Kick-off: floor-mounted six-axis industrial robot arm

Small fabrication shops want a robot that arc-welds frames and brackets in the morning and loads a machine in the afternoon. We will build 1,500 a year for them, as a middle-priced product.

**Work**
- 5 kg at the tool flange and 1.44 m reach from the first axis to the wrist centre.
- An 18 kg wire feeder rides on the upper arm near the elbow.
- 120°/s on the first three axes, 280°/s on the last three.
- Travel of at least ±150° at the waist. At the wrist, ±130° roll, ±100° bend and ±270° turn.
- It returns to a taught point within 0.1 mm.
- It holds its pose when power fails, and a fitter can release it by hand.

**Fit**
- Tool flange to ISO 9409-1-40-4-M6.
- Existing foundations have three M16 bolts: one 245 mm ahead of the first axis, and two 210 mm behind it and 200 mm to each side. The rear two have 35 mm locating sleeves.
- No more than 250 kg, and it must pass an 800 mm doorway.
- The wrist must enter a 140 mm gap between fixtures.
- Twelve user signals and one air line come out at the upper arm.
- The customer's cabinet supplies drives, 24 V and the stop circuit.

**Surroundings**
A fenced indoor cell at 5 to 45 °C, with welding dust and spatter. Electronics are protected to IP54. They must be replaceable with the robot bolted down.

**Our shop**
We are machine builders with good machining and gear cutting. We cannot grind or lap gear teeth after hardening. Tooling money covers small dies only, so large pieces must do without them.

## Design

**What the arm has to hold**

The hard case is the lower arm leaning 70° forward with the feeder on. I estimate 36 kg for upper arm and wrist. With 18 kg of feeder and 5 kg of payload, 59 kg hangs on an elbow 600 × sin 70° = 564 mm ahead of the shoulder: 59 × 9.81 × 0.564 = 326 N·m. The lower arm, about 24 kg, adds at most 66 N·m if its centre is half way up. The shoulder must therefore hold about 390 N·m without end, and accelerate on top of that.

Reach follows from the same pose. The shoulder stands 150 mm ahead of axis 1, and the wrist centre lies 720 mm along and 120 mm above the elbow: 150 + 564 + √(720² + 120²) = 1,444 mm.

**Keeping the elbow drive off the elbow**

A motor and gearbox at the elbow is the simplest layout. With its iron case I put such a drive at 25 kg, which adds 25 × 9.81 × 0.564 = 138 N·m at the shoulder. The total of about 530 N·m is more than the 425 N·m I want to rate that drive for.

So the third drive sits beside the shoulder and turns a crank. A rod parallel to the lower arm moves the upper arm's tail. The upper arm then keeps its attitude while axis 2 moves, and axis 2 feels only weight at the elbow.

Balancing springs would relieve axis 2 further. At an estimated 390 of 425 N·m it may hold without them, so for now I save their seats, guards and assembly. The price is a thin margin and a motor that works hard in low poses.

**One gear train, used three times**

Bought low-backlash reducers would suit accuracy but weigh on a middle price. We can hob and harden, so axes 1 to 3 share one two-stage spur train: 145/11 × 105/12 = 115.3:1. A 4 N·m, 2,500 rpm servo motor gives 461 N·m before losses and 130°/s. The output teeth are module 2 and 30 mm wide; at the 900 N·m peak they carry 900/0.105 = 8.6 kN.

Unground teeth need backlash for distortion and heat. I allow 0.08 mm in the output mesh and 0.06 mm in the first. That is about 3 arc minutes, or 1.3 mm at the flange at full reach when the load reverses. Gravity keeps axes 2 and 3 on one flank in most poses. The instructions for connecting the robot require a controller that brings every axis to a taught point from the side it was taught from, over at least the last 1°. That takes up even the play of axis 6, about 27 arc minutes through its four meshes, but costs cycle time. The fitter must end each axis's move with the same 1° when he teaches a point: after a shorter step back, the arm still stands somewhere in the play.

On axis 1 the large wheel is fixed to the base and the pinion walks round it. I estimate 70 kg·m² about the waist at full stretch, so 900 N·m reaches 120°/s in about 0.16 s. One crossed roller bearing, 70 × 170 × 30 mm, takes weight and tilting.

**Crank, rod and the bad end of their travel**

The crank pin is 179 mm from the shoulder. When the arms stretch 65° from square, the rod's line passes only 57 mm from it. The drive's full peak would then put 900/0.057 = 15.8 kN in the rod. The aluminium I-section buckles only at about 34 kN. The 20 mm crank pin takes about 490 MPa with its screw's pull, and tempered 42CrMo4 yields at 750. But the rod's 47 mm ball bearings are good for only about 12 kN at rest. The controller must hold axis 3 below about 680 N·m there. The rod's eyes, only 6.5 mm thick round those bearings, must still be worked out for fatigue. A rubber damper on the lower arm catches the tail just beyond that stretch.

**A slim wrist with its motors behind**

Motors in the wrist would widen it and weigh on the elbow. I put those of axes 5 and 6 on a carrier behind the arm. A hollow shaft and a central shaft run through the 110 mm tube to spur and bevel gears in the fork. The carrier turns with the tube, so a roll does not disturb axes 5 and 6; with motors fixed to the housing, every roll would also turn the bevel gears. The cost is two hanging cable loops that follow axis 4.

| Axis | Ratio | Motor torque × ratio | Rated | Speed available |
|---|---|---|---|---|
| 4 | 65.2:1 | 59 N·m | 50 N·m | 304°/s |
| 5 | 33:1 | 30 N·m | 25 N·m | 599°/s |
| 6 | 33:1 | 30 N·m | 12 N·m | 599°/s |

Bending axis 5 also turns the train of axis 6, so motor 6 may have to cover 280 + 280 = 560°/s. That sets the 33:1. The payload at the flange loads axis 5 with only 5 × 9.81 × 0.085 = 4.2 N·m; the rest is for the hand, long torches and acceleration. Axis 6 can hold 5 kg at 245 mm off centre.

The tube is aluminium and its shafts are steel. Over 700 mm, 40 K of warming separates them by about 0.3 mm, so their bearings have 0.5 mm of end float.

**How the pieces are made**

Base, waist pan, frame, shoulder covers, lower arm and crank are ductile iron, cast in sand, because large dies are ruled out. The rod and the main castings beyond the elbow are aluminium, except the small iron tilt housing. They are machined at seats, joints, holes and close running faces.

Motor caps are small and needed by the thousand, so they are die-cast. Sheet-metal brackets and plates are laser-cut. Spur gears are 16MnCr5, hobbed and case-hardened, except the large wheel of axis 4, which is induction-hardened 42CrMo4. We have no bevel generator, so bevel teeth are milled with a ball cutter, which is slow. 1,500 robots a year need 9,000 such gears, whose machine hours I have yet to work out. Motors, brakes, resolvers, bearings, seals and connectors are bought.

**Cables through a turning waist**

The harness rises through a standpipe in axis 1 that keeps the oil away. It is tied in the base and again high in the lower arm's foot, with 0.42 m of loose upright length. ±170° then twists each lead 405° per metre. I count on 430 for the 4.2 mm signal cables, so this needs a life test. User signals and air end at a bracket on the upper arm.

The resolver board and its battery lie in a closed room behind the waist. They are reached through the sloping connector panel, whose loom unplugs.

**Assembly and service**

1. The waist gears go into the pan, the frame closes it, and the unit is screwed to the base from below.
2. Lower arm, crank and rod drop between the shoulder cases. The gear trains enter from outside and their covers follow.
3. The upper arm and wrist are built on a bench, then hung on two elbow pins.
4. The harness is threaded up before the bottom plate closes the base.

Oil plugs and grease nipples are reached from outside.

**Check against the brief**

| Target | Verdict |
|---|---|
| 5 kg plus 18 kg feeder | Holding not shown: about 390 of 425 N·m at axis 2, on estimated masses. The pieces must be weighed before release; above 425 N·m, axis 2 needs the balancing springs. Motor heat in continuous work at 45 °C is to be tested |
| Reach 1.44 m | Met, 1,444 mm |
| 120 and 280°/s | Met: 130°/s available on axes 1 to 3, at least 304°/s on axis 4, 560°/s covered on axis 6 |
| Travel | Met: ±170° waist, ±150° roll, ±115° bend, ±300° turn |
| Repeat within 0.1 mm | To be tested, with every axis brought to a taught point from the side it was taught from. Opposite sides would miss it, by about 1.3 mm from axis 1 alone; the last 1° from one side takes up the play, at most 27 of 60 arc minutes |
| Hold when power fails, release by hand | Holding to be tested: the brake of axis 2 must hold 390/115.3 = 3.4 N·m. Release met: a battery box comes with the robot and is plugged in at the base in place of the cabinet's cable. It has a sprung switch for each brake, and its 24 V, 2 Ah battery holds one 0.5 A brake open for 2/0.5 = 4 hours. A button on the cabinet's 24 V would fail in a full power cut and free all six at once. The arm is slung first |
| 250 kg | Met, 225 kg |
| 800 mm doorway | Met, 696 mm over the shoulder motors with the waist straight |
| 140 mm gap | Met, 118 mm over the wrist's side covers |
| Tool flange and floor bolts | Met: four M6 on a 40 mm circle; bolt holes 245 mm ahead, and 210 mm behind and 200 mm to each side with 35 mm sleeve seats |
| Signals and air | Met: twelve signals and a 6 mm hose; the cables' life in the waist is to be tested |
| IP54, 5 to 45 °C | To be tested. Against welding spatter, the sleeves of the hanging cable loops still need a flame-resistant material |
| Electronics replaceable in place | Met, through the panel: its window is 138 × 284 mm, the board 100 × 160 mm |
| Customer's cabinet | Open: customers have yet to confirm that theirs can limit axis 3, approach from one side, and hold teaching to 250 mm/s under an enabling switch |
| Middle price | Not costed |

Two more weak spots are mine to watch. The lower arm's elbow bosses are thick beside their M10 threads, so the first castings get X-rayed there. Crank and rod have no guard of their own and rely on the cell's fence. A fitter who teaches inside it can be caught between rod and lower arm, where a guard would be in the way of the crank and the tail. The instructions for connecting the robot therefore require a cabinet that holds teaching to 250 mm/s at the flange, and stops the arm when the fitter lets go of an enabling switch or clenches it. Both are tried at installation, before anyone teaches.

design.py (build123d, millimetres) builds the pieces and their assembly, and ends with product, the parts list, where each made piece names the folder of its shop programs. Its other words: bodies: what moves as one, the first standing still; joins: how the copies of a body hold; joints: a tree, each at 0 in the pose drawn; stops: copies that meet at the end of a range; loops: pins that close a linkage; couples: gears, screws, belts and cables; order: each copy with the way it comes from, and how far; show: about six seconds of the product at work; stands: false if it is held, hung or bolted down; mounted: what a wall, door or bench holds; yearly: how many are made in a year; spec: the ratings, loads, sizes and flows of such a product; drives: what moves each axis; tools: tool points with their payload; harnesses: wires and cables with their ends, holds and runs, cut to length; tolerances: datums, sizes and fits that matter, by piece. Part 1 of 5:

FILE: design.py
"""Six-axis industrial robot with a parallel rod: 5 kg payload, 1.44 m reach, 225 kg."""

import math
from collections import namedtuple
from functools import cache

from build123d import *


CUT, KEEP = Mode.SUBTRACT, Mode.INTERSECT
Cut = namedtuple("Cut", "name kind side level places d depth", defaults=((), 0, 0))  # machined from that side, downward from level
Round = namedtuple("Round", "start outside inside", defaults=((),))  # a turned piece: steps of (diameter, up to z); a cone adds its diameter there
Spur = namedtuple("Spur", "module teeth shift start end angle", defaults=(20,))
Bevel = namedtuple("Bevel", "module teeth mate shift addendum outside front back angle", defaults=(20,))  # front and back count from the cone's apex
Key = namedtuple("Key", "width length middle form", defaults=("A",))  # DIN 6885: A has round ends, AB is square toward +z
Ring = namedtuple("Ring", "bore outside width")
Fold = namedtuple("Fold", "thickness radius angle")  # one bend, along the flat's y axis


def polar(radius, angle, centre=(0, 0)):
    return (centre[0] + radius * math.cos(math.radians(angle)), centre[1] + radius * math.sin(math.radians(angle)))


def circle_of(count, radius, first=0, centre=(0, 0)):
    return [polar(radius, first + 360 * k / count, centre) for k in range(count)]


def both_sides(*places):
    return [(u, side * v) for u, v in places for side in ((1, -1) if v else (1,))]


def four_corners(u, v):
    return both_sides((u, v), (-u, v))


def swung(places, angle):
    return [polar(v, angle + 90, polar(u, angle)) for u, v in places]


# ---------------------------------------------------------------- skeleton and pose
SHOULDER = (150, 475)  # ahead of axis 1, above the floor
LOWER_ARM = 600
ELBOW_DROP = 120
UPPER_ARM = 720
HAND = 85
LEVER = (-178, -20)  # rod pin from the shoulder, and from the elbow
ROD_ASIDE = -12
AXIS_1, AXIS_2, AXIS_3, AXIS_4 = 25.5, -48.5, -6, 26  # from the calibration pose; axes 5 and 6 stand at 0
DRIVE_TURN = 25  # the motors of axes 5 and 6 stand so far round the tube from the wrist
WAIST_LIMITS, ARM_LIMITS, CRANK_LIMITS, ROLL_LIMITS = (-170, 170), (-70, 70), (-65, 70), (-150, 150)
OVERRUN = 1  # degrees from the end of a working range to its stop

# ---------------------------------------------------------------- fits
SEAT, MIDDLE_SEAT, LARGE_SEAT = 0.01, 0.015, 0.024  # k5 and m5 on a shaft under a bearing: to 20 across, to 40, from 70; outer rings slide into H7 bores
PRESS = {8: 0.02, 10: 0.025, 17: 0.04, 20: 0.045, 21: 0.04, 28: 0.05, 41: 0.05, 46: 0.08, 52: 0.08, 86: 0.05, 104: 0.08}  # interference, by diameter; hubs go on warm
LIGHT_PRESS = 0.02  # in a thin hub, round the rod's bearings and round the stop dowels
SLIDE = 0.01  # off a ground shaft that slides into its hub or pilot bearing
SLIP = 0.03  # off a spigot in its pilot bore
DOWEL_POSITION = 0.05  # the zone in which a reamed dowel hole lies
BOND, SMALL_BOND = 0.05, 0.025  # room for retaining compound: round a large outer ring; round a small one or a pinion's shank
SHIM = 0.5  # chosen at assembly, from 0.1 to 1, for a bearing pair's preload or a bevel's mesh
FLOAT = 0.5  # end play, for tolerance and for the warm aluminium's growth
LEAD_IN = 0.5
# The teeth are not ground after hardening, so their backlash leaves room for the quench, the bored centres and heat
BACKLASH = {0.8: 0.05, 1: 0.06, 1.4: 0.06, 2: 0.08}  # of a mesh, by its module; half comes off each wheel
MOTOR_SLIDE = 0.5  # over a motor's pilot: the motor is pushed into mesh, then screwed down; motor 4 stands on bored centres
NIPPLE, NIPPLE_SEAT = 6, 11  # flush grease nipples, DIN 3405
PITCH = {3: 0.5, 4: 0.7, 5: 0.8, 6: 1, 8: 1.25, 10: 1.5, 12: 1.5, 16: 1.5}  # M12 and M16 are the fine threads of plugs and glands
CLEAR = {3: 3.4, 4: 4.5, 5: 5.5, 6: 6.6, 8: 9, 10: 11}
KEY_DEPTH = {2: (1.2, 1), 3: (1.8, 1.4), 5: (3, 2.3)}  # DIN 6885: in the shaft, in the hub

# ---------------------------------------------------------------- bearings and seals
WAIST_BEARING = Ring(70, 170, 30)
PINION_BEARING = Ring(17, 40, 13.25)  # 30203
SHOULDER_BEARING = Ring(80, 110, 20)  # 32916
SUPPORT_BEARING = Ring(70, 100, 16)  # 6914
ELBOW_BEARING = Ring(25, 47, 15)  # 32005
ROD_BEARING = Ring(20, 47, 20.6)  # 3204
FRONT_BEARING = Ring(95, 120, 13)  # 6819
REAR_BEARING = Ring(90, 115, 13)  # 6818
LAYSHAFT_BEARING = Ring(10, 26, 8)  # 6000
SHAFT_BEARING = Ring(17, 35, 10)  # 6003
PILOT_BEARING = Ring(8, 16, 5)  # 688
TILT_BEARING = Ring(40, 52, 7)  # 6808
END_BEARING = Ring(15, 28, 7)  # 6902
NECK_BEARING = Ring(17, 35, 10)  # 6003
NEEDLE_BEARING = Ring(15, 21, 12)  # HK 1512; a drawn cup takes its size from its seat, which in light metal is 21 R7
TOOL_BEARING = Ring(17, 40, 12)  # 6203
WAIST_SEAL = Ring(110, 130, 12)
PIPE_SEAL = Ring(52, 65, 8)
SHOULDER_SEAL = Ring(80, 100, 10)
ELBOW_SEAL = Ring(35, 47, 7)
CHEEK_SEAL = Ring(25, 40, 5)
TUBE_SEAL = Ring(110, 130, 12)
HUB_SEAL = Ring(60, 80, 8)
TILT_SEAL = Ring(40, 47, 4)
TOOL_SEAL = Ring(28, 38, 7)
V_RING = Ring(158, 174, 12)
GREASE_RING = Ring(17, 38, 0.3)
SHAFT_BUSH = Ring(10, 12, 10)  # ISO 3547
HUB_CAP = Ring(0, 68, 8)
CIRCLIP, CIRCLIP_GROOVE = Ring(41, 49.5, 1.75), 1.85  # DIN 472, for a bore of 47

# ---------------------------------------------------------------- motors: z runs out from the flange, the cap overhangs toward +x
Motor = namedtuple("Motor", "flange foot length pilot screw screws nose nose_length shank pin cap_height cap_screws lid_screws glands")
MAIN = Motor(90, 10, 135, 60, 6, circle_of(4, 52, 45), 20, 14, 9, 4, 30, circle_of(3, 35, 60), both_sides((84, 29), (0, 50), (-50, 0)), both_sides((66, 14)))
SMALL = Motor(70, 9, 160, 40, 5, circle_of(4, 37.5, 45), 14, 8, 8, 3, 33, both_sides((0, 25), (27, 0)), both_sides((72, 26), (-27, 27)) + [(34, 31)], both_sides((56, 13)))
END_SHIELD, MOTOR_SEAM = 20, 0.8  # a square motor's flutes end at its two-part end shield
RESOLVER_DOME = (32, 22)  # across, high
CAP_WALL, CAP_FLOOR = 3, 5
MAIN_CAP = ((0, 0, 54), (76, -22, 15), (76, 22, 15))
SMALL_CAP = ((-35, -25, 6), (-25, -35, 6), (68, -35, 12), (82, -22, 12), (82, 22, 12), (68, 35, 12), (-25, 35, 6), (-35, 25, 6))
MAIN_LID, MAIN_LID_DISC, SMALL_LID = 4, (58, 8), 3
GASKET, GASKET_FITTED = 1, 0.8
LID_SCREW, CAP_SCREW, GLAND = 3, 4, 16
GLAND_BORES = {"Main gland": 8.8, "Wrist gland": 8.2, "Resolver gland": 5.5}  # as tightened on their leads


def cap_cuts(motor):
    return [Cut("lid screws", "tap", "+Z", motor.cap_height, motor.lid_screws, LID_SCREW, 9),
            Cut("gland threads", "tap through", "-Z", 0, motor.glands, GLAND, CAP_FLOOR),
            Cut("cap screws", "drill", "-Z", 0, motor.cap_screws, CLEAR[CAP_SCREW], CAP_FLOOR)]


# ---------------------------------------------------------------- main gear train, the same on axes 1 to 3
# The output axis is z, the motor's flange lies at z = 0, and the intermediate shaft lies toward +x.
# All four are case-hardened; the output stage's flanks bear 1010 MPa at rated torque and 1470 at the peak.
MOTOR_PINION = Spur(1, 11, 0.25, -28, -14, 25)
FIRST_WHEEL = Spur(1, 145, -0.25, -27, -15, 25)
SECOND_PINION = Spur(2, 12, 0.25, -62, -27, 25)
OUTPUT_WHEEL = Spur(2, 105, -0.25, -59, -29, 25)


def centres(a, b):
    return a.module * (a.teeth + b.teeth) / 2


def tip(gear):
    return gear.module * (gear.teeth + 2 + 2 * gear.shift)


BETWEEN = (centres(SECOND_PINION, OUTPUT_WHEEL), 0)
SHOULDER_MOTOR = polar(centres(MOTOR_PINION, FIRST_WHEEL), 0, BETWEEN)
WAIST_MOTOR = polar(centres(MOTOR_PINION, FIRST_WHEEL), -90, BETWEEN)
HUB_END = -11
MAIN_PINION = Round(MOTOR_PINION.start, [(tip(MOTOR_PINION), MOTOR_PINION.end), (MAIN.shank - SMALL_BOND, 12)])
PINION_SHAFT = Round(-75, [(17 + SEAT, SECOND_PINION.start), (tip(SECOND_PINION), SECOND_PINION.end), (17 + SEAT, 2)])
PINION_KEY = Key(5, 12, -18.5, "AB")
FIRST_BLANK = Round(FIRST_WHEEL.start, [(tip(FIRST_WHEEL), FIRST_WHEEL.end), (25, HUB_END)], [(17 + SEAT - PRESS[17], HUB_END)])
SHOULDER_BLANK = Round(-100, [(80 - SLIP, -94), (80 + LARGE_SEAT, -61), (86, OUTPUT_WHEEL.start), (tip(OUTPUT_WHEEL), OUTPUT_WHEEL.end), (86, 0), (80 + LARGE_SEAT, 20)],
                       [(25, -66), (HUB_CAP.outside, 20)])
# The hardened waist wheel has no threads: the neck's screws pass through it into a ring of tough steel, which lies in its top.
WAIST_BORE, NUT_SEAT = 56, 108
NUT_RING = Round(-42, [(NUT_SEAT - 2 * FLOAT, OUTPUT_WHEEL.end)], [(72, OUTPUT_WHEEL.end)])
WAIST_BLANK = Round(-71, [(70 - SLIDE, -66), (112, OUTPUT_WHEEL.start), (tip(OUTPUT_WHEEL), OUTPUT_WHEEL.end)], [(WAIST_BORE, NUT_RING.start), (NUT_SEAT, OUTPUT_WHEEL.end)])
WAIST_FACE = WAIST_BLANK.outside[0][1]
WEB = (64, 92, 8)  # recess in each face of an output wheel: from radius, to radius, deep
OUTPUT_SCREWS, OUTPUT_DOWEL = circle_of(6, 25), [polar(27, 30)]
RING_SCREWS_IN, RING_SCREWS_OUT = circle_of(8, 45, 22.5), circle_of(8, 74, 22.5)
RING_DOWELS, RING_DOWEL_GRIP = circle_of(4, 45), 15  # they carry the torque of axis 1 from the wheel through the bearing's inner ring into the base
SHOULDER_WHEEL_CUTS = [Cut("output screws", "drill", "-Z", SHOULDER_BLANK.start, OUTPUT_SCREWS, CLEAR[10], 34),
                       Cut("dowel", "ream", "-Z", SHOULDER_BLANK.start, OUTPUT_DOWEL, 8, 11)]
WAIST_WHEEL_CUTS = [Cut("ring screws", "drill", "-Z", WAIST_FACE, RING_SCREWS_IN, CLEAR[8], NUT_RING.start - WAIST_FACE),
                    Cut("ring dowels", "ream through", "-Z", WAIST_FACE, RING_DOWELS, 8, NUT_RING.start - WAIST_FACE)]
NUT_RING_CUTS = [Cut("ring screws", "tap through", "-Z", NUT_RING.start, RING_SCREWS_IN, 8, OUTPUT_WHEEL.end - NUT_RING.start),
                 Cut("dowel ends", "drill", "-Z", NUT_RING.start, RING_DOWELS, 8.3, OUTPUT_WHEEL.end - NUT_RING.start)]

# ---------------------------------------------------------------- base
NECK_TOP, NECK_FOOT = 155, 100
WEAR_SLEEVE = Round(126, [(WAIST_SEAL.bore, 150), (WAIST_SEAL.bore, 154, 108)], [(104, 154)])  # hardened and plunge-ground for the seal's lip
RIM, RIM_TOP, RIM_WALL = ((0, 0, 227), (-222, 146, 24), (-222, -146, 24)), 80, 9
DOME = ((0, RIM_TOP - 2), (209, RIM_TOP - 2), (58, 120, 6), (58, NECK_TOP + 5), (0, NECK_TOP + 5))
DOME_ROOM = ((0, 68), (206, 68), (60, 108, 3), (56, NECK_FOOT), (20, NECK_FOOT), (20, NECK_TOP + 6), (0, NECK_TOP + 6))
SYNC_PAD, SYNC_HOLES = (0, -160, 104), both_sides((-101, -186), (68, -198))  # for the calibration gauge of axis 1, and the fixture's screws
SYNC_GROOVE, SYNC_STOCK = 8, 3  # axis 1 stands at 0 when the gauge's blade slides along the pad's groove into the notch of the frame
BOX_REAR, BOX_SILL, BOX_TOP, PANEL_SLOPE = -400, 54, 180, 44
BOX_BROW = BOX_REAR + (BOX_TOP - BOX_SILL) / math.tan(math.radians(PANEL_SLOPE))
BOX_SIDE = ((BOX_REAR, 0), (-125, 0), (-150, 70), (-196, BOX_TOP, 12), (BOX_BROW, BOX_TOP), (BOX_REAR, BOX_SILL))
BOX_END = ((-176, 0), (176, 0), (163, BOX_TOP), (-163, BOX_TOP))
BOX_ROOM_SIDE = ((-392, -1), (-140, -1), (-140, 62), (-243, 62), (-243, 171), (-264, 171), (-392, 47))
BOX_ROOM_END = ((-168, -1), (168, -1), (155, 175), (-155, 175))
SWING_ROOM = 468  # across; the frame turns inside it
EAR_HEIGHT, FOOT_PAD = 20, (44, 2)
REAR_EAR = ((-264, 170), (-243, 232, 12), (0, 222), (-140, 170))
FRONT_EAR = ((195, -62), (272, -26, 18), (272, 26, 18), (195, 62))
FLOOR_HOLES = both_sides((245, 0), (-210, 200))  # for M16 floor bolts
FLOOR_SLEEVE = (35, 5)  # H7 seats under the rear feet, for the foundation's two locating sleeves
STOP_RIB = ((100, 104), (216, 74), (216, 88, 4), (174, 146, 6), (142, 146, 6))
# Board, battery and plugs lie in a room of their own, closed by a partition, a grommet and two gaskets (IP54)
PARTITION, HARNESS_LEVEL, BASE_GROMMET = (-146, -138), 36, Ring(25, 35, 8)
LEDGE_LEVELS, LEDGE_FRONT, LEDGE_WINDOW = (8, 16), -132, (212, 286, 10, (-262, 0))
BOX_SCREWS = both_sides((-378, 153), (-380, 0), (-262, 155), (-144, 153), (-144, 50))
RIM_SCREWS = both_sides(polar(203, 35), polar(203, 105))
BOTTOM_SCREWS = RIM_SCREWS + BOX_SCREWS
FOAM, FOAM_FITTED, PIP = 3, 2, 9.5  # a cast pip round each screw limits the gaskets' squeeze
BOTTOM_LEVEL, BOTTOM_THICK = 6, 2
PANEL_TILT = Rot(0, -PANEL_SLOPE, 0)
PANEL_FOOT = (PANEL_TILT.inverse() * Pos(BOX_REAR, 0, BOX_SILL)).position
PANEL_OUTLINE = ((3, -167, 4), (178, -159, 4), (178, 159, 4), (3, 167, 4))  # x up the slope from the sill
PANEL_WINDOW = ((22, -146, 10), (160, -142, 10), (160, 142, 10), (22, 146, 10))
PANEL_THICK, INLET_THICK = 4, 4
PANEL_SCREWS = both_sides((13, 146), (169, 144), (169, 0))
INLET_OUTLINE = ((12, -82, 4), (158, -82, 4), (158, 66, 4), (12, 66, 4))
INLET_WINDOW = ((27, -68, 6), (145, -68, 6), (145, 52, 6), (27, 52, 6))
INLET_SCREWS = [(26, -75), (144, -75), (144, 59), (26, 59)]
POWER_INLET, SIGNAL_INLET, USER_INLET, AIR_INLETS = (86, 16), (62, -42), (102, -122), [(138, 92), (138, 124)]
POWER_SCREWS, POWER_WINDOW = four_corners(51.5, 16), (86, 35)  # heavy-duty connector, size 16 B
ROUND_SCREWS, ROUND_THREAD = four_corners(11.3, 11.3), (23, 8, 20)  # M23 socket with a 28 flange; its thread: across, from, to
AIR_HOLE = 12.5
EARTH_SCREW, EARTH_BOSS, EARTH_WASHER = (-364, 42), 30, Ring(5.3, 10, 0.6)
PANEL_EARTH = (86, 59)  # from inside, through the panel into the inlet plate
BASE_CUTS = [Cut("foot pads", "face", "-Z", 0),
             Cut("plate screws", "tap", "-Z", BOTTOM_LEVEL, BOTTOM_SCREWS, 5, 11),
             Cut("screw seat", "pocket", "-Z", NECK_FOOT, [(0, 0)], 116, 2),
             Cut("collar seat", "bore", "-Z", NECK_FOOT + 2, [(0, 0)], 46, 13),
             Cut("locating seats", "bore", "-Z", 0, FLOOR_HOLES[1:], *FLOOR_SLEEVE),
             Cut("ring screws", "drill", "+Z", NECK_TOP + 5, RING_SCREWS_IN, CLEAR[8], 60),
             Cut("ring dowels", "ream to point", "+Z", NECK_TOP, RING_DOWELS, 8, RING_DOWEL_GRIP + 1),
             Cut("neck top", "face", "+Z", NECK_TOP + 5),
             Cut("bearing spigot", "spigot", "+Z", NECK_TOP + 5, [(0, 0)], (70 - SLIP, 120), 5),
             Cut("sleeve seat", "spigot", "+Z", NECK_TOP, [(0, 0)], (104 + PRESS[104], 120), NECK_TOP - WEAR_SLEEVE.start),
             Cut("standpipe seat", "bore", "+Z", NECK_TOP + 5, [(0, 0)], 52, 30),
             Cut("bolt seats", "pocket", "+Z", EAR_HEIGHT, FLOOR_HOLES, 31, 1.5),
             Cut("datum pad", "pocket", "+Z", SYNC_PAD[2] + SYNC_STOCK, [(x, SYNC_PAD[1]) for x in (-20, 20)], 76, SYNC_STOCK),
             Cut("datum groove", "slot", "+Z", SYNC_PAD[2], [(0, SYNC_PAD[1] + 22), (0, SYNC_PAD[1] - 32)], SYNC_GROOVE, 3),
             Cut("floor bolts", "drill", "-Z", 0, FLOOR_HOLES, 18.5, EAR_HEIGHT),
             Cut("gauge screws", "tap through", "+Z", RIM_TOP, SYNC_HOLES, 5, RIM_WALL),
             Cut("earth screw", "tap through", "+Z", EARTH_BOSS, [EARTH_SCREW], 5, EARTH_BOSS - BOTTOM_LEVEL - 6)]
PANEL_SEAT_CUTS = [Cut("panel screws", "tap through", "+Z", PANEL_FOOT.Z + FOAM_FITTED, [(PANEL_FOOT.X + u, v) for u, v in PANEL_SCREWS], 5, 14)]
STANDPIPE = Round(0, [(52 + PRESS[52], 30), (52, 130)], [(46, 130)])
PIPE_COLLAR = Round(-12, [(46 + PRESS[46], 0), (62, 7)], [(39, 1), (39, 4, 41), (41, 6, 45), (45, 7, 52)])  # a bell mouth at each end of the cables' way
BOARD = (100, 160, 1.6)
BOARD_SOCKETS = {**{f"J{axis}": (38, 22 * axis - 83) for axis in range(1, 7)}, "J7": (10, 58), "J8": (0, 62)}  # pin 1 of each
# Board, battery and earth screw lie under the panel's window, so they are changed with the robot bolted down
BOARD_AT, BOARD_HOLES, STANDOFF = (-313, -56), both_sides((-45, 75), (25, 75)), 10
BATTERY, BATTERY_AT, BATTERY_SCREWS = (56, 48, 18), (-310, 100), both_sides((0, 31))
CLINCH = {3: (4.2, 6.3, 1.5), 4: (5.4, 7.9, 2)}  # self-clinching nuts: hole, body, height
HOOD_OUTLET, PLUG_OUTLET, PLUG_LENGTH = (-74, 70), (-42, 35), 72  # where the cables leave their plugs
FEED_BARREL = 7  # between the feed-through's flange and its rear socket
BRIDGE, BRIDGE_AT, BRIDGE_SCREWS = Fold(2, 2, 90), (-175, 14), [(-14, 0), (-30, 0)]
BOTTOM_NUTS = {3: [(BATTERY_AT[0] + u, BATTERY_AT[1] + v) for u, v in BATTERY_SCREWS], 4: [(BRIDGE_AT[0], BRIDGE_AT[1] - u) for u, _ in BRIDGE_SCREWS]}

# ---------------------------------------------------------------- frame
WAIST_FLANGE, SHOULDER_FLANGE = 251, 174  # the motors' flanges: above the floor, from the middle
TRAIN_ANGLE = 229  # from the shoulder to its motors
DECK_FOOT, DECK_TOP = 180, 238
DECK = ((0, 0, 136), (20, 119, 30), (-125, 100, 44), (-196, 52, 16), (-184, -10, 30), (-190, -76, 10), (-50, -129, 20), (20, -119, 30))
DECK_BETWEEN, DECK_MOTOR = [(-x, -y) for x, y in (BETWEEN, WAIST_MOTOR)]
PAN_BOSS = WAIST_FLANGE + SECOND_PINION.start
DECK_BORE = GREASE_RING.width + PINION_BEARING.width + SHIM
DECK_ROOM = ((0, 0, 112), (*DECK_MOTOR, 33), (*DECK_BETWEEN, 77))
PAN_SCREWS = [polar(124, a) for a in (-75, -25, 25, 75)] + [(-50, 132), (-142, 128), (-196, 52), (-186, -70), (-110, -108), (-45, -134)]
PAN_FIXTURE = [PAN_SCREWS[k] for k in (0, 3, 5, 7)]  # recessed for the screws that hold it on the mill
PAN_DOWELS = [(124, 0), (-202, 22)]
PAN_PLATE, PAN_SEATS, PAN_DRUM, PAN_FOOT = 170, 166, 150, 128
# The stop's sleeve meets the base's rib past each end of axis 1. In a crash at full speed the shank bends, spares its seat, and is renewed
STOP_AT, STOP_SLEEVE = (-158, 0), Ring(18, 36, 24)
STOP_PIN = Round(-21, [(28 + PRESS[28], 0), (STOP_SLEEVE.bore - BOND, STOP_SLEEVE.width)])
PAN_DRAIN = polar(106, 50)
DECK_PLUG = (-176, 0)
SYNC_NOTCH = [(0, -152), (0, -144)]
TOWER_IN, TOWER_JOINT = 85, 152
TOWER = ((0, 0, 132), (*SHOULDER_MOTOR, 87))
TOWER_WALL = 8
# Stops of axes 2 and 3: a lug inside each tower, ahead of the shoulder, has a buffer above and below; lower arm and crank have two dogs each
BUFFER, BUFFER_AT, BUFFER_SEATS = (25, 15), (115, 69), (5, 31)  # across and high; from the shoulder and from the middle; the lug's faces, above the shoulder
BUFFER_LUG = BUFFER_SEATS[1] - BUFFER_SEATS[0]
DOG_SIDES, DOG_REACH = (57, 76), BUFFER_AT[0] + 10
GUSSET = ((-98, DECK_TOP - 4), (-38, DECK_TOP - 4), (-38, 250, 5), (-74, 290, 80), (-86, 340, 6), (-98, 340))
LUG = ((122, 596), (178, 596), (174, 634, 4), (126, 634, 4))
LUG_SIDES, LUG_HOLE = (112, 134), (150, 623)
COVER_SCREWS = both_sides((-121, 0), polar(121, 137), polar(121, 93), (68, 108), (150, 89), (218, 71), (270, 0))
COVER_DOWELS = both_sides((108, 97))
COVER_PLUGS = both_sides(polar(88, 122))  # filler and oil level
COVER_DRAINS = both_sides(polar(73, 270 - TRAIN_ANGLE, SHOULDER_MOTOR))  # on either tower, one of them is level with the floor of the sump
COVER_INSIDE, COVER_TOP, HUB_TOP, BOSS_TOP = -12, -4, 30, 14
COVER_JOINT, COVER_SEATS = TOWER_JOINT - SHOULDER_FLANGE, -12
# The guide holds the harness high in the lower arm's foot, which gives it length to twist with axis 1
GUIDE, GUIDE_AT, GUIDE_SCREWS = Fold(5, 7.5, 80), (86, 24), [(-18, 0), (-37, 0)]
GUIDE_FOOT, GUIDE_LENGTH, GUIDE_WIDTH = 45, 225, 26
GUIDE_SEAT, DECK_CLIPS = 248, [(-114, -54), (-50, 52)]
DECK_SCREWS = [(GUIDE_AT[0] + u, GUIDE_AT[1]) for u, _ in GUIDE_SCREWS] + DECK_CLIPS  # they open above the oil, and their screws go in with thread sealant
DRAINS = [(84, 254), (-38, 258)]  # through the apron; they also take the fixture's screws
TAB, TAB_SCREW = Fold(8, 8, 40), 22  # one of the two that lift the robot, on a screw that stands through its lug; the other lug is empty


def on_tower(*places):
    """Places of the shoulder train as x and z of the frame."""
    return [polar(v, TRAIN_ANGLE + 90, polar(u, TRAIN_ANGLE, SHOULDER)) for u, v in places]


def shifted(places, by):
    return [(u + by[0], v + by[1]) for u, v in places]


def tower_cuts(side, way):
    between = on_tower(BETWEEN)
    return [Cut("cover joint", "face", side, way * TOWER_JOINT),
            Cut("bearing face", "pocket", side, way * 115, [SHOULDER], 134, 3),
            Cut("shoulder bearing", "bore", side, way * 112, [SHOULDER], SHOULDER_BEARING.outside, 19),
            Cut("shoulder seal", "bore", side, way * 93, [SHOULDER], SHOULDER_SEAL.outside, 12),
            Cut("boss face", "pocket", side, way * 115, between, 66, 3),
            Cut("pinion bearing", "bore", side, way * 112, between, PINION_BEARING.outside, PINION_BEARING.width),
            Cut("shaft relief", "pocket", side, way * (112 - PINION_BEARING.width), between, 32, 2),
            Cut("cover screws", "tap", side, way * TOWER_JOINT, on_tower(*COVER_SCREWS), 8, 18),
            Cut("cover dowels", "ream", side, way * TOWER_JOINT, on_tower(*COVER_DOWELS), 6, 10),
            Cut("drain holes", "drill", side, way * 150, DRAINS, 8, 70),
            Cut("lug thread", "tap through", side, way * LUG_SIDES[1], [LUG_HOLE], 10, 22)]


FRAME_CUTS = [Cut("pan joint", "face", "-Z", DECK_FOOT),
              Cut("pan screws", "tap", "-Z", DECK_FOOT, PAN_SCREWS, 8, 18),
              Cut("pan dowels", "ream", "-Z", DECK_FOOT, PAN_DOWELS, 6, 10),
              Cut("datum notch", "slot", "-Z", DECK_FOOT, SYNC_NOTCH, SYNC_GROOVE, 10),
              Cut("boss face", "pocket", "-Z", 238, [DECK_BETWEEN], 54, 2),
              Cut("waist pinion bearing", "bore", "-Z", WAIST_FLANGE + HUB_END, [DECK_BETWEEN], PINION_BEARING.outside, DECK_BORE),
              Cut("shaft relief", "pocket", "-Z", WAIST_FLANGE + HUB_END + DECK_BORE, [DECK_BETWEEN], 32, 2),
              Cut("seal face", "pocket", "-Z", 228, [(0, 0)], 76, 2),
              Cut("standpipe seal", "bore", "-Z", 230, [(0, 0)], PIPE_SEAL.outside, 12),
              Cut("standpipe hole", "pocket", "-Z", 242, [(0, 0)], 55, 11),
              Cut("motor pilot", "bore", "-Z", 238, [DECK_MOTOR], MAIN.pilot + MOTOR_SLIDE, 16),
              Cut("motor seat", "pocket", "+Z", WAIST_FLANGE + 6, circle_of(4, 41, 45, DECK_MOTOR) + circle_of(4, 28, 0, DECK_MOTOR), 40, 6),
              Cut("motor screws", "tap", "+Z", WAIST_FLANGE, shifted(MAIN.screws, DECK_MOTOR), MAIN.screw, 12),
              Cut("plug seat", "pocket", "+Z", 248, [DECK_PLUG], 22, 1),
              Cut("oil plug", "tap through", "+Z", 247, [DECK_PLUG], 12, 9),
              Cut("guide and clip screws", "tap through", "+Z", GUIDE_SEAT, DECK_SCREWS, 5, 20),
              Cut("buffer threads", "tap through", "+Z", SHOULDER[1] + BUFFER_SEATS[1], both_sides((SHOULDER[0] + BUFFER_AT[0], BUFFER_AT[1])), 8, BUFFER_LUG),
              *tower_cuts("+Y", 1), *tower_cuts("-Y", -1)]
PAN_CUTS = [Cut("frame joint", "face", "+Z", DECK_FOOT),
            Cut("waist bearing", "bore", "+Z", DECK_FOOT, [(0, 0)], WAIST_BEARING.outside + SLIP, DECK_FOOT - NECK_TOP),
            Cut("inner ring relief", "pocket", "+Z", NECK_TOP, [(0, 0)], 122, 16),
            Cut("ring screws", "tap", "+Z", NECK_TOP, RING_SCREWS_OUT, 8, 17),
            Cut("boss face", "pocket", "+Z", PAN_BOSS + 2, [DECK_BETWEEN], 64, 2),
            Cut("pinion bearing", "bore", "+Z", PAN_BOSS, [DECK_BETWEEN], PINION_BEARING.outside, PINION_BEARING.width),
            Cut("shaft relief", "pocket", "+Z", PAN_BOSS - PINION_BEARING.width, [DECK_BETWEEN], 32, 2),
            Cut("pan screws", "drill", "+Z", DECK_FOOT, PAN_SCREWS, CLEAR[8], DECK_FOOT - PAN_DRUM),
            Cut("pan dowels", "ream", "+Z", DECK_FOOT, PAN_DOWELS, 6, 7),
            Cut("neck face", "face", "-Z", PAN_FOOT),
            Cut("waist seal", "bore", "-Z", PAN_FOOT, [(0, 0)], WAIST_SEAL.outside, 13),
            Cut("screw seats", "pocket", "-Z", PAN_DRUM, PAN_SCREWS, 15, PAN_SEATS - PAN_DRUM),
            Cut("drain seat", "pocket", "-Z", PAN_DRUM - 8, [PAN_DRAIN], 19, 10),
            Cut("oil drain", "tap through", "-Z", PAN_DRUM + 2, [PAN_DRAIN], 12, DECK_FOOT - PAN_DRUM - 2),
            Cut("stop seat", "pocket", "-Z", PAN_DRUM, [STOP_AT], 42, 2),
            Cut("stop pin", "bore", "-Z", PAN_DRUM + 2, [STOP_AT], 28, -STOP_PIN.start)]
COVER_CUTS = [Cut("joint", "face", "-Z", COVER_JOINT),
              Cut("bearing mouth", "pocket", "-Z", COVER_INSIDE, [(0, 0)], 114, 10),
              Cut("shoulder bearing", "bore", "-Z", -2, [(0, 0)], SHOULDER_BEARING.outside, 22 + SHIM),
              Cut("hub relief", "pocket", "-Z", 20 + SHIM, [(0, 0)], 100, 2),
              Cut("pinion bearing", "bore", "-Z", COVER_INSIDE, [BETWEEN], PINION_BEARING.outside, HUB_END - COVER_INSIDE + PINION_BEARING.width + SHIM),
              Cut("shaft relief", "pocket", "-Z", HUB_END + PINION_BEARING.width + SHIM, [BETWEEN], 32, 2),
              Cut("cover screws", "drill", "-Z", COVER_JOINT, COVER_SCREWS, CLEAR[8], 18),
              Cut("dowels", "ream", "-Z", COVER_JOINT, COVER_DOWELS, 6, 7),
              Cut("motor seat", "face", "+Z", 0),
              Cut("motor pilot", "bore", "+Z", 0, [SHOULDER_MOTOR], MAIN.pilot + MOTOR_SLIDE, 4),
              Cut("pinion hole", "drill", "+Z", -4, [SHOULDER_MOTOR], 25, 8),
              Cut("motor screws", "tap through", "+Z", 0, shifted(MAIN.screws, SHOULDER_MOTOR), MAIN.screw, -COVER_INSIDE),
              Cut("screw seats", "pocket", "+Z", COVER_TOP, COVER_SCREWS, 20, COVER_TOP - COVER_SEATS),
              Cut("plug seats", "pocket", "+Z", COVER_TOP, COVER_PLUGS, 22, 1.5),
              Cut("drain seats", "pocket", "+Z", COVER_TOP, COVER_DRAINS, 20, COVER_TOP - COVER_SEATS),
              Cut("oil plugs", "tap through", "-Z", COVER_INSIDE, COVER_PLUGS, 12, 8),
              Cut("oil drains", "tap through", "-Z", COVER_JOINT, COVER_DRAINS, 12, COVER_TOP - COVER_JOINT)]

# ---------------------------------------------------------------- lower arm, crank and rod: z runs from the shoulder to the elbow
ARM_HALF, ARM_WALL, ARM_REAR, ARM_FRONT, ARM_FOOT, ELBOW_BOSS = 50, 6, -22, 70, 68, 28
ARM_SIDE = ((ARM_REAR, 0), (30, -40), (ARM_FRONT, -22, 20), (ARM_FRONT, 505, 40), (22, 612), (ARM_REAR, 612))
ARM_ROOM = ((ARM_REAR + ARM_WALL, 0), (ARM_FRONT - ARM_WALL, 0), (ARM_FRONT - ARM_WALL, 504), (50, 535), (ARM_REAR + ARM_WALL, 535))
FOOT_WINDOW = ((-90, -90), (90, -90), (90, -10), (ARM_FRONT - ARM_WALL, -10), (ARM_FRONT - ARM_WALL, 125), (-90, 125))
FOOT_GAP, HEAD_GAP = (-30, 44), 18
DISC, DISC_OUT, SUPPORT_FACE = 196, 78, -54
ARM_FINGERS = ((8, 28, 178, 138), (8, 0, 462, 502))  # x, y, root and tip: they stand on cross bars, and the harness is tied to them
# The datum of axis 2, on the front of the foot, is milled in one holding with the bores, left bare, and kept under a cover.
ARM_PAD, ARM_PAD_AT, ARM_PAD_FACE, PAD_COVER = 56, (-14, 26), ARM_FRONT + 3, (52, 2)
ARM_GAUGE_HOLES = [(44, 485), (-4, 415), (20, 75)]  # they also take the fixture's screws
# The tail's bosses land on the damper half a degree past the arms' greatest stretch; the rod's eye dips into its channel.
DAMPER, DAMPER_AT, DAMPER_SCREWS = (82, 82, 14), 448, both_sides((23, 26))
DAMPER_CHANNEL, DAMPER_FLOOR, DAMPER_BUSH = 32, 2.5, Ring(6.4, 9, 5)
ELBOW_PIN = Round(34 + SHIM, [(25 - SLIDE, 56), (25 + MIDDLE_SEAT, 74), (35, 83), (24, 116)], [(CLEAR[10], 80), (17, 116)])
ROD_EYE, ROD_HALF, ROD_SHANK = 60, 14, (34, 12)
ROD_BOSS = ROD_ASIDE - ROD_BEARING.width / 2 - 6  # face of the bosses that hold the pins
LOWER_PIN = Round(-40, [(20 + SEAT, ROD_BEARING.width / 2), (27, ROD_HALF)])
UPPER_PIN = Round(-40, [(20 + SEAT, ROD_BEARING.width / 2), (25 - SLIP, 64)])
PIN_CUTS = [Cut("draw screw", "tap", "-Z", LOWER_PIN.start, [(0, 0)], 10, 18)]
ROD_SPACER = Round(0, [(26, 6)], [(20.2, 6)])
LOWER_ARM_CUTS = [Cut("hub face", "face", "+Y", DISC_OUT),
                  Cut("shaft pilot", "bore", "+Y", DISC_OUT, [(0, 0)], 80, 4),
                  Cut("output screws", "tap", "+Y", DISC_OUT - 4, OUTPUT_SCREWS, 10, 19),
                  Cut("dowel", "ream", "+Y", DISC_OUT - 4, [(u, -v) for u, v in OUTPUT_DOWEL], 8, 10),
                  Cut("cheek face", "pocket", "-Y", SUPPORT_FACE, [(0, 0)], 124, 2),
                  Cut("support bearing", "bore", "-Y", SUPPORT_FACE + 2, [(0, 0)], SUPPORT_BEARING.outside, SUPPORT_BEARING.width + 2 * FLOAT),
                  Cut("datum pad", "flank", "-Y", ARM_PAD_AT[0] - ARM_PAD / 2, [(ARM_PAD_FACE, ARM_PAD_AT[1] + side * ARM_PAD / 2) for side in (1, -1)], depth=ARM_PAD),
                  Cut("pad screw", "tap through", "+X", ARM_PAD_FACE, [ARM_PAD_AT], 6, ARM_PAD_FACE - ARM_FRONT + ARM_WALL),
                  Cut("damper screws", "tap through", "-X", ARM_REAR, shifted(DAMPER_SCREWS, (0, DAMPER_AT)), 6, ARM_WALL + 3),
                  *[cut for side, way in (("+Y", 1), ("-Y", -1)) for cut in (
                      Cut("gauge holes", "drill", side, way * 62, ARM_GAUGE_HOLES, 5, 19),
                      Cut("elbow face", "pocket", side, way * 53, [(0, LOWER_ARM)], 50, 2),
                      Cut("elbow pin", "bore", side, way * 51, [(0, LOWER_ARM)], 25, 17),
                      Cut("pin screw", "tap through", side, way * 34, [(0, LOWER_ARM)], 10, 16))]]
CRANK_IN, CRANK_FIXTURE = -56, circle_of(3, 82, 60)  # holes
CRANK_CUTS = [Cut("hub face", "face", "-Y", -DISC_OUT),
              Cut("shaft pilot", "bore", "-Y", -DISC_OUT, [(0, 0)], 80, 4),
              Cut("output screws", "tap", "-Y", 4 - DISC_OUT, OUTPUT_SCREWS, 10, 19),
              Cut("dowel", "ream", "-Y", 4 - DISC_OUT, OUTPUT_DOWEL, 8, 10),
              Cut("screw seat", "pocket", "-Y", -DISC_OUT, [LEVER], 18, 12),
              Cut("pin screw", "drill", "-Y", 12 - DISC_OUT, [LEVER], CLEAR[10], 14),
              Cut("fixture holes", "drill", "-Y", -DISC_OUT, CRANK_FIXTURE, CLEAR[6], DISC_OUT + CRANK_IN),
              Cut("spigot end", "face", "+Y", -36),
              Cut("bearing spigot", "spigot", "+Y", -36, [(0, 0)], (70 + LARGE_SEAT, 84), 16),
              Cut("boss face", "face", "+Y", ROD_BOSS),
              Cut("rod pin", "bore", "+Y", ROD_BOSS, [LEVER], 20, 25)]
ROD_ENDS = [(0, 0), (0, LOWER_ARM)]
ROD_FIXTURE = [(0, 54), (0, LOWER_ARM - 54)]  # holes in the web for the fixture's screws
ROD_CUTS = [Cut("fixture holes", "drill", "+Y", 4, ROD_FIXTURE, 5, 8),
            Cut("back faces", "face", "-Y", -ROD_HALF), Cut("eye faces", "face", "+Y", ROD_HALF),
            Cut("rod bearings", "bore", "+Y", ROD_HALF, ROD_ENDS, ROD_BEARING.outside - LIGHT_PRESS, ROD_HALF + ROD_BEARING.width / 2),
            Cut("circlips", "groove", "+Y", ROD_BEARING.width / 2 + CIRCLIP_GROOVE, ROD_ENDS, CIRCLIP.outside, CIRCLIP_GROOVE),
            Cut("shoulders", "pocket", "-Y", -ROD_HALF, ROD_ENDS, 41, 4)]

# ---------------------------------------------------------------- upper arm: x runs along the tube from above the elbow
ELBOW = (0, -ELBOW_DROP)
TAIL_PIN, TAIL_BOSS = (LEVER[0], LEVER[1] - ELBOW_DROP), 40
BARREL_END, BARREL_ROUND, COLLAR_ROUND = 168, 66, 70
FRONT_SEAT = BARREL_END - 27  # where the front bearing begins
BARREL = ((-14, 0), (BARREL_END, 0), (BARREL_END, COLLAR_ROUND, 3), (144, COLLAR_ROUND, 25), (126, BARREL_ROUND, 40), (-14, BARREL_ROUND))
BARREL_ROOM = ((-15, 0), (BARREL_END + 1, 0), (BARREL_END + 1, 57), (136, 57), (130, 59), (20, 59), (12, 53), (-15, 53))
CHEEK = ((128, -14), (-30, -14), (-44, -106, 8), (-208, -106, 16), (-208, -180, 28), (46, -180, 50))
CHEEK_SIDES, ELBOW_OUT = (54, 65), 82
CHEEK_RIBS = [((-135, -140, 6), (-40, -140, 6)), ((110, -28, 6), (60, -129, 6))]  # along the tail, and down the front edge
ROLL_PINION = Spur(1, 13, 0.4, -68, -57)  # from its motor's flange
ROLL_FIRST = Spur(1, 77, -0.4, -47, -38)
ROLL_SECOND = Spur(1, 13, 0.4, -38, -14)
ROLL_WHEEL = Spur(1, 143, -0.4, -33, -17)
ROLL_REACH, ROLL_ANGLE, ROLL_FLANGE = 109, 180, 20
ROLL_MOTOR = polar(ROLL_REACH, ROLL_ANGLE)
LAY_REACH = centres(ROLL_SECOND, ROLL_WHEEL)
LAY_ANGLE = ROLL_ANGLE - math.degrees(math.acos((ROLL_REACH ** 2 + LAY_REACH ** 2 - centres(ROLL_PINION, ROLL_FIRST) ** 2) / (2 * ROLL_REACH * LAY_REACH)))
LAY = polar(LAY_REACH, LAY_ANGLE)
CASE_PLUG, CASE_PLUG_SEAT = (-23, 0), -87  # under the case, between the cheeks
# Stop of axis 4: two dowels on top of the tube meet a sleeved pin, which stands in a boss under the barrel and is screwed to it by its flange
ROLL_STOP_AT, ROLL_STOP_SEAT, ROLL_STOP_BOSS, ROLL_STOP_BORE, ROLL_STOP_FLANGE = 62, -80, 44, 20, 4
ROLL_SLEEVE, ROLL_DOGS, ROLL_DOG_GRIP = Ring(10, 18, 12), (-12.5, 12.5), 12.5
ROLL_STOP_GRIP, ROLL_STOP_SCREWS = 20, [(-16, 0), (16, 0)]
ROLL_STOP = Round(-ROLL_STOP_FLANGE, [(42, 0), (ROLL_STOP_BORE - SLIDE, ROLL_STOP_GRIP), (ROLL_SLEEVE.bore - BOND, ROLL_STOP_GRIP + ROLL_SLEEVE.width)])
ROLL_STOP_CUTS = [Cut("flange screws", "drill", "-Z", ROLL_STOP.start, ROLL_STOP_SCREWS, CLEAR[5], ROLL_STOP_FLANGE)]
CASE_JOINT, CASE_BACK, CASE_FLOOR, CASE_FRONT, FLANGE_FRONT = -52, -66, -14, 6, -38
CASE = ((0, 0, 91), (-80, 34, 55), (-110, -2, 24))
CASE_ROOM = ((0, 0, 76), (*LAY, 42), (*ROLL_MOTOR, 13))
# The flange runs out to a corner underneath, so that the lowest screw too stands outside the track of the V-ring's lip
CASE_FLANGE = (CASE[0], (48, -72, 20), (36, 32, 75), *CASE[1:])
CASE_SCREWS, CASE_DOWELS = [(-42, 87), (84, 78), (98, 6), (49, -83), (-126, 46)], [(-128, 4), (36, 96)]
TUBE_END, TUBE_BORE, TUBE_BORED, HOLDER_SEAT = 590, 84, 240, (86, 6)  # the wrist end is bored out to save weight
TUBE = Round(-10, [(90 + LARGE_SEAT, 3), (94, FRONT_SEAT - 2), (95 + LARGE_SEAT, FRONT_SEAT + FRONT_BEARING.width), (102, BARREL_END - 13), (TUBE_SEAL.bore, TUBE_END)],
             [(70, -2), (68, TUBE_END - TUBE_BORED), (TUBE_BORE, TUBE_END - HOLDER_SEAT[1]), (HOLDER_SEAT[0], TUBE_END)])
ROLL_SCREWS, ROLL_DOWEL = circle_of(6, 40, 20), [polar(40, -10)]
CORNER_SCREW, CROWN_SCREW, FORK_DOWEL = (39, 30), (0, 49), [polar(49, -64)]
FORK_SCREWS = four_corners(*CORNER_SCREW) + both_sides(CROWN_SCREW)
TUBE_CUTS = [Cut("wheel screws", "tap", "-Z", TUBE.start, swung(ROLL_SCREWS, DRIVE_TURN), 5, 14),
             Cut("wheel dowel", "ream", "-Z", TUBE.start, swung(ROLL_DOWEL, DRIVE_TURN), 4, 6),
             Cut("wrist screws", "tap", "+Z", TUBE_END, FORK_SCREWS, 5, 14), Cut("wrist dowel", "ream", "+Z", TUBE_END, FORK_DOWEL, 4, 6)]
ROLL_DOG_CUT = Cut("stop dowel", "ream through", "+Y", TUBE.outside[1][0] / 2, [(0, ROLL_STOP_AT)], 10 - LIGHT_PRESS, 14)
HUB_BACK, HUB_BORE = -71, 31
ROLL_BLANK = Round(HUB_BACK, [(60 - SLIP, ROLL_WHEEL.start), (tip(ROLL_WHEEL), ROLL_WHEEL.end), (96, TUBE.start), (70 - SLIP, -5)],
                   [(SHAFT_BEARING.outside, HUB_BACK + SHAFT_BEARING.width), (HUB_BORE, -5)])
CARRIER_SCREWS, CARRIER_DOWEL = circle_of(6, 23, 30), [(23, 0)]
ROLL_WHEEL_CUTS = [Cut("screw seats", "pocket", "-Z", ROLL_WHEEL.start, ROLL_SCREWS, 9.5, 5),
                   Cut("carrier screws", "tap", "-Z", HUB_BACK, CARRIER_SCREWS, 5, 13), Cut("carrier dowel", "ream", "-Z", HUB_BACK, CARRIER_DOWEL, 4, 6),
                   Cut("wheel screws", "drill", "+Z", TUBE.start, ROLL_SCREWS, CLEAR[5], 18), Cut("tube dowel", "ream", "+Z", TUBE.start, ROLL_DOWEL, 4, 5)]
LAYSHAFT = Round(-60, [(10 + SEAT, ROLL_SECOND.start), (tip(ROLL_SECOND), ROLL_SECOND.end), (10 + SEAT, -6)])
LAY_BLANK = Round(CASE_JOINT, [(17, ROLL_FIRST.start), (tip(ROLL_FIRST), ROLL_FIRST.end)], [(10 + SEAT - PRESS[10], ROLL_FIRST.end)])
LAY_KEY = Key(3, 8, -44)
ROLL_PINION_BLANK = Round(-77, [(8 - SLIDE, -72 + FLOAT), (10.5, ROLL_PINION.start), (tip(ROLL_PINION), ROLL_PINION.end), (11, -SMALL.nose_length),
                                (SMALL.shank - SMALL_BOND, 12)])
INNER_CLIP = (-134, -122)
SIDE_PADS = [(20, -4), (134, -4)]
BRACKET = ((-107, -15, 6), (-149, -36, 22), (-149, -118, 16), (-114, -118, 16), (-76, -41, 6))
BRACKET_SCREWS, BRACKET_THICK, USER_OUTLET, AIR_OUTLET = [(-86, -41), (-109, -24)], 3, (-131, -70), (-103, -68)
LOBE_SCREWS = CASE_SCREWS[1:4]
GROMMETS, GROMMET_RINGS = [(-117, -43), (-132, -101)], (Ring(13, 20, BRACKET_THICK), Ring(16, 25, BRACKET_THICK))
CLIP_PLATE = ((-108, -124, 4), (-108, -108, 4), (-150, -108), (-186, -66, 6), (-203, -80, 6), (-162, -124))
CLIP_PLATE_SCREWS, CLIP_PLATE_THICK = [(-152, -116), (-116, -116)], 5
CLIP_SCREW, CLIP_BORES, CLIP_WIDTH = (-188, -81), {"Large clip": 18, "Loop clip": 28, "Small clip": 10}, 18
CLIP_BUSH = Ring(13, CLIP_BORES["Loop clip"], CLIP_WIDTH)
HOUSING_CUTS = [Cut("cover joint", "face", "-X", CASE_JOINT),
                Cut("bearing face", "pocket", "-X", CASE_FLOOR, [(0, 0)], 124, 1),
                Cut("rear bearing", "bore", "-X", CASE_FLOOR + 1, [(0, 0)], REAR_BEARING.outside + BOND, 16),
                Cut("layshaft bearing", "bore", "-X", CASE_FLOOR, [LAY], LAYSHAFT_BEARING.outside, LAYSHAFT_BEARING.width),
                Cut("layshaft relief", "pocket", "-X", CASE_FLOOR + 8, [LAY], 20, 1),
                Cut("pinion hole", "drill", "-X", CASE_FLOOR, [ROLL_MOTOR], 19, 34),
                Cut("cover screws", "tap", "-X", CASE_JOINT, [place for place in CASE_SCREWS + BRACKET_SCREWS if place not in LOBE_SCREWS], 5, 15),
                Cut("lobe screws", "tap through", "-X", CASE_JOINT, LOBE_SCREWS, 5, FLANGE_FRONT - CASE_JOINT),
                Cut("cover dowels", "ream", "-X", CASE_JOINT, CASE_DOWELS, 4, 6),
                Cut("front face", "face", "+X", BARREL_END),
                Cut("motor seat", "face", "+X", ROLL_FLANGE),
                Cut("motor pilot", "register", "+X", ROLL_FLANGE, [ROLL_MOTOR], SMALL.pilot, 3),
                Cut("motor screws", "tap", "+X", ROLL_FLANGE, shifted(SMALL.screws, ROLL_MOTOR), SMALL.screw, 12),
                Cut("tube seal", "bore", "+X", BARREL_END, [(0, 0)], TUBE_SEAL.outside, 13),
                Cut("front bearing", "bore", "+X", BARREL_END - 13, [(0, 0)], FRONT_BEARING.outside + BOND, 14 + SHIM),

                Cut("clip plate screws", "tap through", "-Y", -CHEEK_SIDES[1], CLIP_PLATE_SCREWS, 5, 11),
                Cut("rod boss", "flank", "-Z", TAIL_PIN[1] - TAIL_BOSS / 2, [(TAIL_PIN[0] + side * TAIL_BOSS / 2, ROD_BOSS) for side in (1, -1)], depth=TAIL_BOSS),
                Cut("plug seat", "pocket", "-Z", CASE_PLUG_SEAT - 5, [CASE_PLUG], 19, 5),
                Cut("oil plug", "tap through", "-Z", CASE_PLUG_SEAT, [CASE_PLUG], 12, 12),
                Cut("stop seat", "pocket", "-Z", ROLL_STOP_SEAT - 3, [(ROLL_STOP_AT, 0)], ROLL_STOP_BOSS + 4, 3),
                Cut("stop pin", "ream through", "-Z", ROLL_STOP_SEAT, [(ROLL_STOP_AT, 0)], ROLL_STOP_BORE, ROLL_STOP_GRIP + 3),
                Cut("stop screws", "tap", "-Z", ROLL_STOP_SEAT, shifted(ROLL_STOP_SCREWS, (ROLL_STOP_AT, 0)), 5, 13),
                Cut("driver access", "drill", "-Y", -CHEEK_SIDES[1], [INNER_CLIP], 11, 11),
                Cut("inner clip screw", "tap through", "+Y", CHEEK_SIDES[1], [INNER_CLIP], 5, 11),
                Cut("pad threads", "tap", "+Y", 78, SIDE_PADS, 8, 10),
                Cut("pin bore, left", "ream through", "+Y", 66, [TAIL_PIN], 25, 63),
                Cut("pin bore, right", "ream", "+Y", 66, [TAIL_PIN], 20, 66 - ROD_BOSS + 25),
                Cut("screw seat", "pocket", "-Y", -70, [TAIL_PIN], 18, 4),
                Cut("pin screw", "drill", "-Y", -66, [TAIL_PIN], CLEAR[10], 14),
                *[cut for side, way in (("+Y", 1), ("-Y", -1)) for cut in (
                    Cut("elbow face", "pocket", side, way * (ELBOW_OUT + 2), [ELBOW], 68, 2),
                    Cut("elbow bearing", "bore", side, way * ELBOW_OUT, [ELBOW], ELBOW_BEARING.outside, 23),
                    Cut("cheek seal", "bore", side, way * 59, [ELBOW], CHEEK_SEAL.outside, 6))]]
CASE_COVER_CUTS = [Cut("back face", "face", "-X", CASE_BACK), Cut("joint", "face", "+X", CASE_JOINT),
                   Cut("hub seal", "bore", "+X", CASE_JOINT, [(0, 0)], HUB_SEAL.outside, 10),
                   Cut("layshaft bearing", "bore", "+X", CASE_JOINT, [LAY], LAYSHAFT_BEARING.outside, LAYSHAFT_BEARING.width + FLOAT),
                   Cut("layshaft relief", "pocket", "+X", CASE_JOINT - 8 - FLOAT, [LAY], 20, 1),
                   Cut("pinion bearing", "bore", "+X", CASE_JOINT, [ROLL_MOTOR], PILOT_BEARING.outside + SMALL_BOND, 5),
                   Cut("pinion relief", "pocket", "+X", CASE_JOINT - 5, [ROLL_MOTOR], 13, 1),
                   Cut("cover screws", "drill", "+X", CASE_JOINT, CASE_SCREWS + BRACKET_SCREWS, CLEAR[5], 14),
                   Cut("dowels", "ream", "+X", CASE_JOINT, CASE_DOWELS, 4, 5)]

# ---------------------------------------------------------------- drive of axes 5 and 6, which turns with the tube
CARRIER_BACK, WRIST_FLANGE = -96, -104
BEND_PINION, TURN_PINION = Spur(0.8, 13, 0.4, -26, -17.5), Spur(0.8, 13, 0.4, -17, -8)  # from their motors' flanges
BEND_WHEEL, TURN_WHEEL = Spur(0.8, 99, -0.4, -86, -79), Spur(0.8, 99, -0.4, -95, -88)
WRIST_MOTORS = both_sides((0, centres(BEND_PINION, BEND_WHEEL)))
BEND_PINION_BLANK = Round(BEND_PINION.start, [(tip(BEND_PINION), BEND_PINION.end), (9.1, -SMALL.nose_length), (SMALL.shank - SMALL_BOND, 12)])
TURN_PINION_BLANK = Round(TURN_PINION.start, [(tip(TURN_PINION), TURN_PINION.end), (SMALL.shank - SMALL_BOND, 12)])
HOLLOW_SEAT, HOLLOW_HUB = SHAFT_BEARING.bore + SEAT, 23
BEND_BLANK = Round(BEND_WHEEL.start, [(tip(BEND_WHEEL), BEND_WHEEL.end), (HOLLOW_HUB, HUB_BACK)], [(HOLLOW_SEAT - LIGHT_PRESS, HUB_BACK)])
TURN_BLANK = Round(CARRIER_BACK, [(13, TURN_WHEEL.start), (tip(TURN_WHEEL), TURN_WHEEL.end)], [(8 - SLIDE - PRESS[8], TURN_WHEEL.end)])
CARRIER = Round(CARRIER_BACK, [(170, -78), (V_RING.bore, -69)], [(134, -76), (HUB_BORE, HUB_BACK), (60, -69)])
PLATE_SCREWS, PLATE_NIPPLE = four_corners(70, 26), (-52, 0)
CARRIER_CUTS = [Cut("hub screws", "sink", "-Z", -76, CARRIER_SCREWS, 5, 5), Cut("hub dowel", "ream through", "-Z", -76, CARRIER_DOWEL, 4, 5),
                Cut("plate screws", "tap", "-Z", CARRIER_BACK, PLATE_SCREWS, 5, 11)]
MOTOR_PLATE = Round(WRIST_FLANGE, [(170, CARRIER_BACK), (134 - SLIP, CARRIER_BACK + 2)],
                    [(13, -101 - FLOAT), (PILOT_BEARING.outside + SMALL_BOND, CARRIER_BACK), (126, CARRIER_BACK + 2)])
WRIST_MOTOR_SCREWS = [place for centre in WRIST_MOTORS for place in shifted(SMALL.screws, centre)]
STAY, STAY_SCREWS, STAY_FOOT, STAY_LENGTH = Fold(3, 3, 90), [(22, 4.5), (-22, 4.5)], 11, 212
MOTOR_PLATE_CUTS = [Cut("motor pilots", "bore", "-Z", WRIST_FLANGE, WRIST_MOTORS, SMALL.pilot + MOTOR_SLIDE, 3),
                    Cut("grease nipple", "tap through", "-Z", WRIST_FLANGE, [PLATE_NIPPLE], NIPPLE, 8), Cut("pinion holes", "pocket", "-Z", WRIST_FLANGE + 3, WRIST_MOTORS, 18, 5.5),
                    Cut("motor screws", "tap through", "-Z", WRIST_FLANGE, WRIST_MOTOR_SCREWS, SMALL.screw, 8),
                    Cut("stay screws", "tap through", "-Z", WRIST_FLANGE, STAY_SCREWS, 4, 8), Cut("plate screws", "drill", "-Z", WRIST_FLANGE, PLATE_SCREWS, CLEAR[5], 8)]
# Bearings and wheels go up against the long shafts' shoulders; a shaft's far end is backed up while they are pressed on.
# The central shaft also runs in a bush in each end of the hollow one, so each of its wheels stands between two near supports.
HOLLOW_END, HOLLOW_BORE = 625, 11.5
SHAFT_BUSHES = (BEND_WHEEL.start, HOLLOW_END - SHAFT_BUSH.width)
HOLLOW_SHAFT = Round(BEND_WHEEL.start, [(HOLLOW_SEAT, HUB_BACK + SHAFT_BEARING.width), (20, 601), (HOLLOW_SEAT, HOLLOW_END)],
                     [(SHAFT_BUSH.outside, SHAFT_BUSHES[0] + SHAFT_BUSH.width), (HOLLOW_BORE, SHAFT_BUSHES[1]), (SHAFT_BUSH.outside, HOLLOW_END)])
CENTRAL_SHAFT = Round(-101, [(8 - SLIDE, TURN_WHEEL.end), (SHAFT_BUSH.bore - SLIP, -72), (9.6, 611), (SHAFT_BUSH.bore - SLIP, 628), (8 - SLIDE, 645)])
HOLLOW_KEYS, CENTRAL_KEYS = (Key(3, 8, -79), Key(3, 6, 621)), (Key(2, 6, -92), Key(2, 6, 633))

# ---------------------------------------------------------------- wrist: the origin is its centre, and y is axis 5
WRIST_HALF, WRIST_ROUND, SLOT_HALF, SLOT_FLOOR, SLOT_CORNER = 56, 44, 20.5, -46, 3
FORK_START, FORK_ROUND, GEAR_BACK, GEAR_FLOOR = TUBE_END - UPPER_ARM, TUBE_SEAL.bore / 2, -109, -80
FORK_SIDE = ((FORK_START, FORK_ROUND + 2), (-110, FORK_ROUND + 2), (-62, WRIST_ROUND, 60), (0, WRIST_ROUND))  # its back runs down into the flat top
SCREW_SEAT, SCREW_ROOM, RECESS_LENGTH = FORK_START + 8, 5.5, 28
NOSE_ROOM = (58, 60, 14)  # wide, long, corner
SHAFT_PINION, SIDE_WHEEL = Spur(1, 32, 0, 0, 8), Spur(1, 34, 0, -9.5, -1.5)
SIDE = centres(SHAFT_PINION, SIDE_WHEEL)
SIDE_SHAFTS = [(SIDE, 0), (-SIDE, 0)]
BEND_PLANE, TURN_PLANE = -103, -92  # where the long shafts' pinions begin
HOLLOW_PINION = Round(-6, [(HOLLOW_HUB, 0), (tip(SHAFT_PINION), SHAFT_PINION.end)], [(HOLLOW_SEAT - LIGHT_PRESS, SHAFT_PINION.end)])
CENTRAL_PINION = Round(0, [(tip(SHAFT_PINION), SHAFT_PINION.end), (13, 12)], [(8 - SLIDE - PRESS[8], 12)])
SIDE_BLANK = Round(-13.5, [(17, SIDE_WHEEL.start), (tip(SIDE_WHEEL), SIDE_WHEEL.end), (17, 13.5)], [(10 + SEAT - PRESS[10], 13.5)])
# The bevel gears' flanks are ball-milled to cusps under 0.02, in place of generated, and case-hardened
BEVEL_PINION = Bevel(1.4, 12, 49, 0.35, 0.9, 20, 27.5, 36)
BEVEL_WHEEL = Bevel(1.4, 49, 12, -0.35, 0.9, 68.6, 6, 14)
MITRE = Bevel(2, 16, 16, 0, 0.9, 33, 10, 19)
BEVEL_CUTTER = 1  # no gap is narrower


def bevel_face(gear):
    cone = math.atan2(gear.teeth, gear.mate)
    return cone + 2 * (gear.addendum + gear.shift) * math.sin(cone) / gear.teeth


def bevel_head(gear):
    """The turned steps of a bevel gear, from its front."""
    slope = math.tan(bevel_face(gear))
    return [(2 * gear.front * slope, gear.outside / 2 / slope, gear.outside), (gear.outside, gear.back)]


BEVEL_BLANK = Round(0, [(28, BEVEL_WHEEL.front), *bevel_head(BEVEL_WHEEL)], [(17 + SEAT - PRESS[17], BEVEL_WHEEL.back)])
NEEDLES_AT, WHEEL_ROOM = BEVEL_PINION.back + 1, 72
SIDE_SHAFT = Round(BEVEL_PINION.front, [*bevel_head(BEVEL_PINION), (NEEDLE_BEARING.bore - SLIDE, 54), (14, 72), (10 + SEAT, 107)])  # z runs back from axis 5
SIDE_KEY, BEVEL_KEY, AXLE_KEY, TOOL_KEY = Key(3, 8, 93.5), Key(5, 12, 40.5, "AB"), Key(3, 28, 0), Key(5, 10, 69.5, "AB")
WHEEL_BACK = SIDE + BEVEL_WHEEL.back
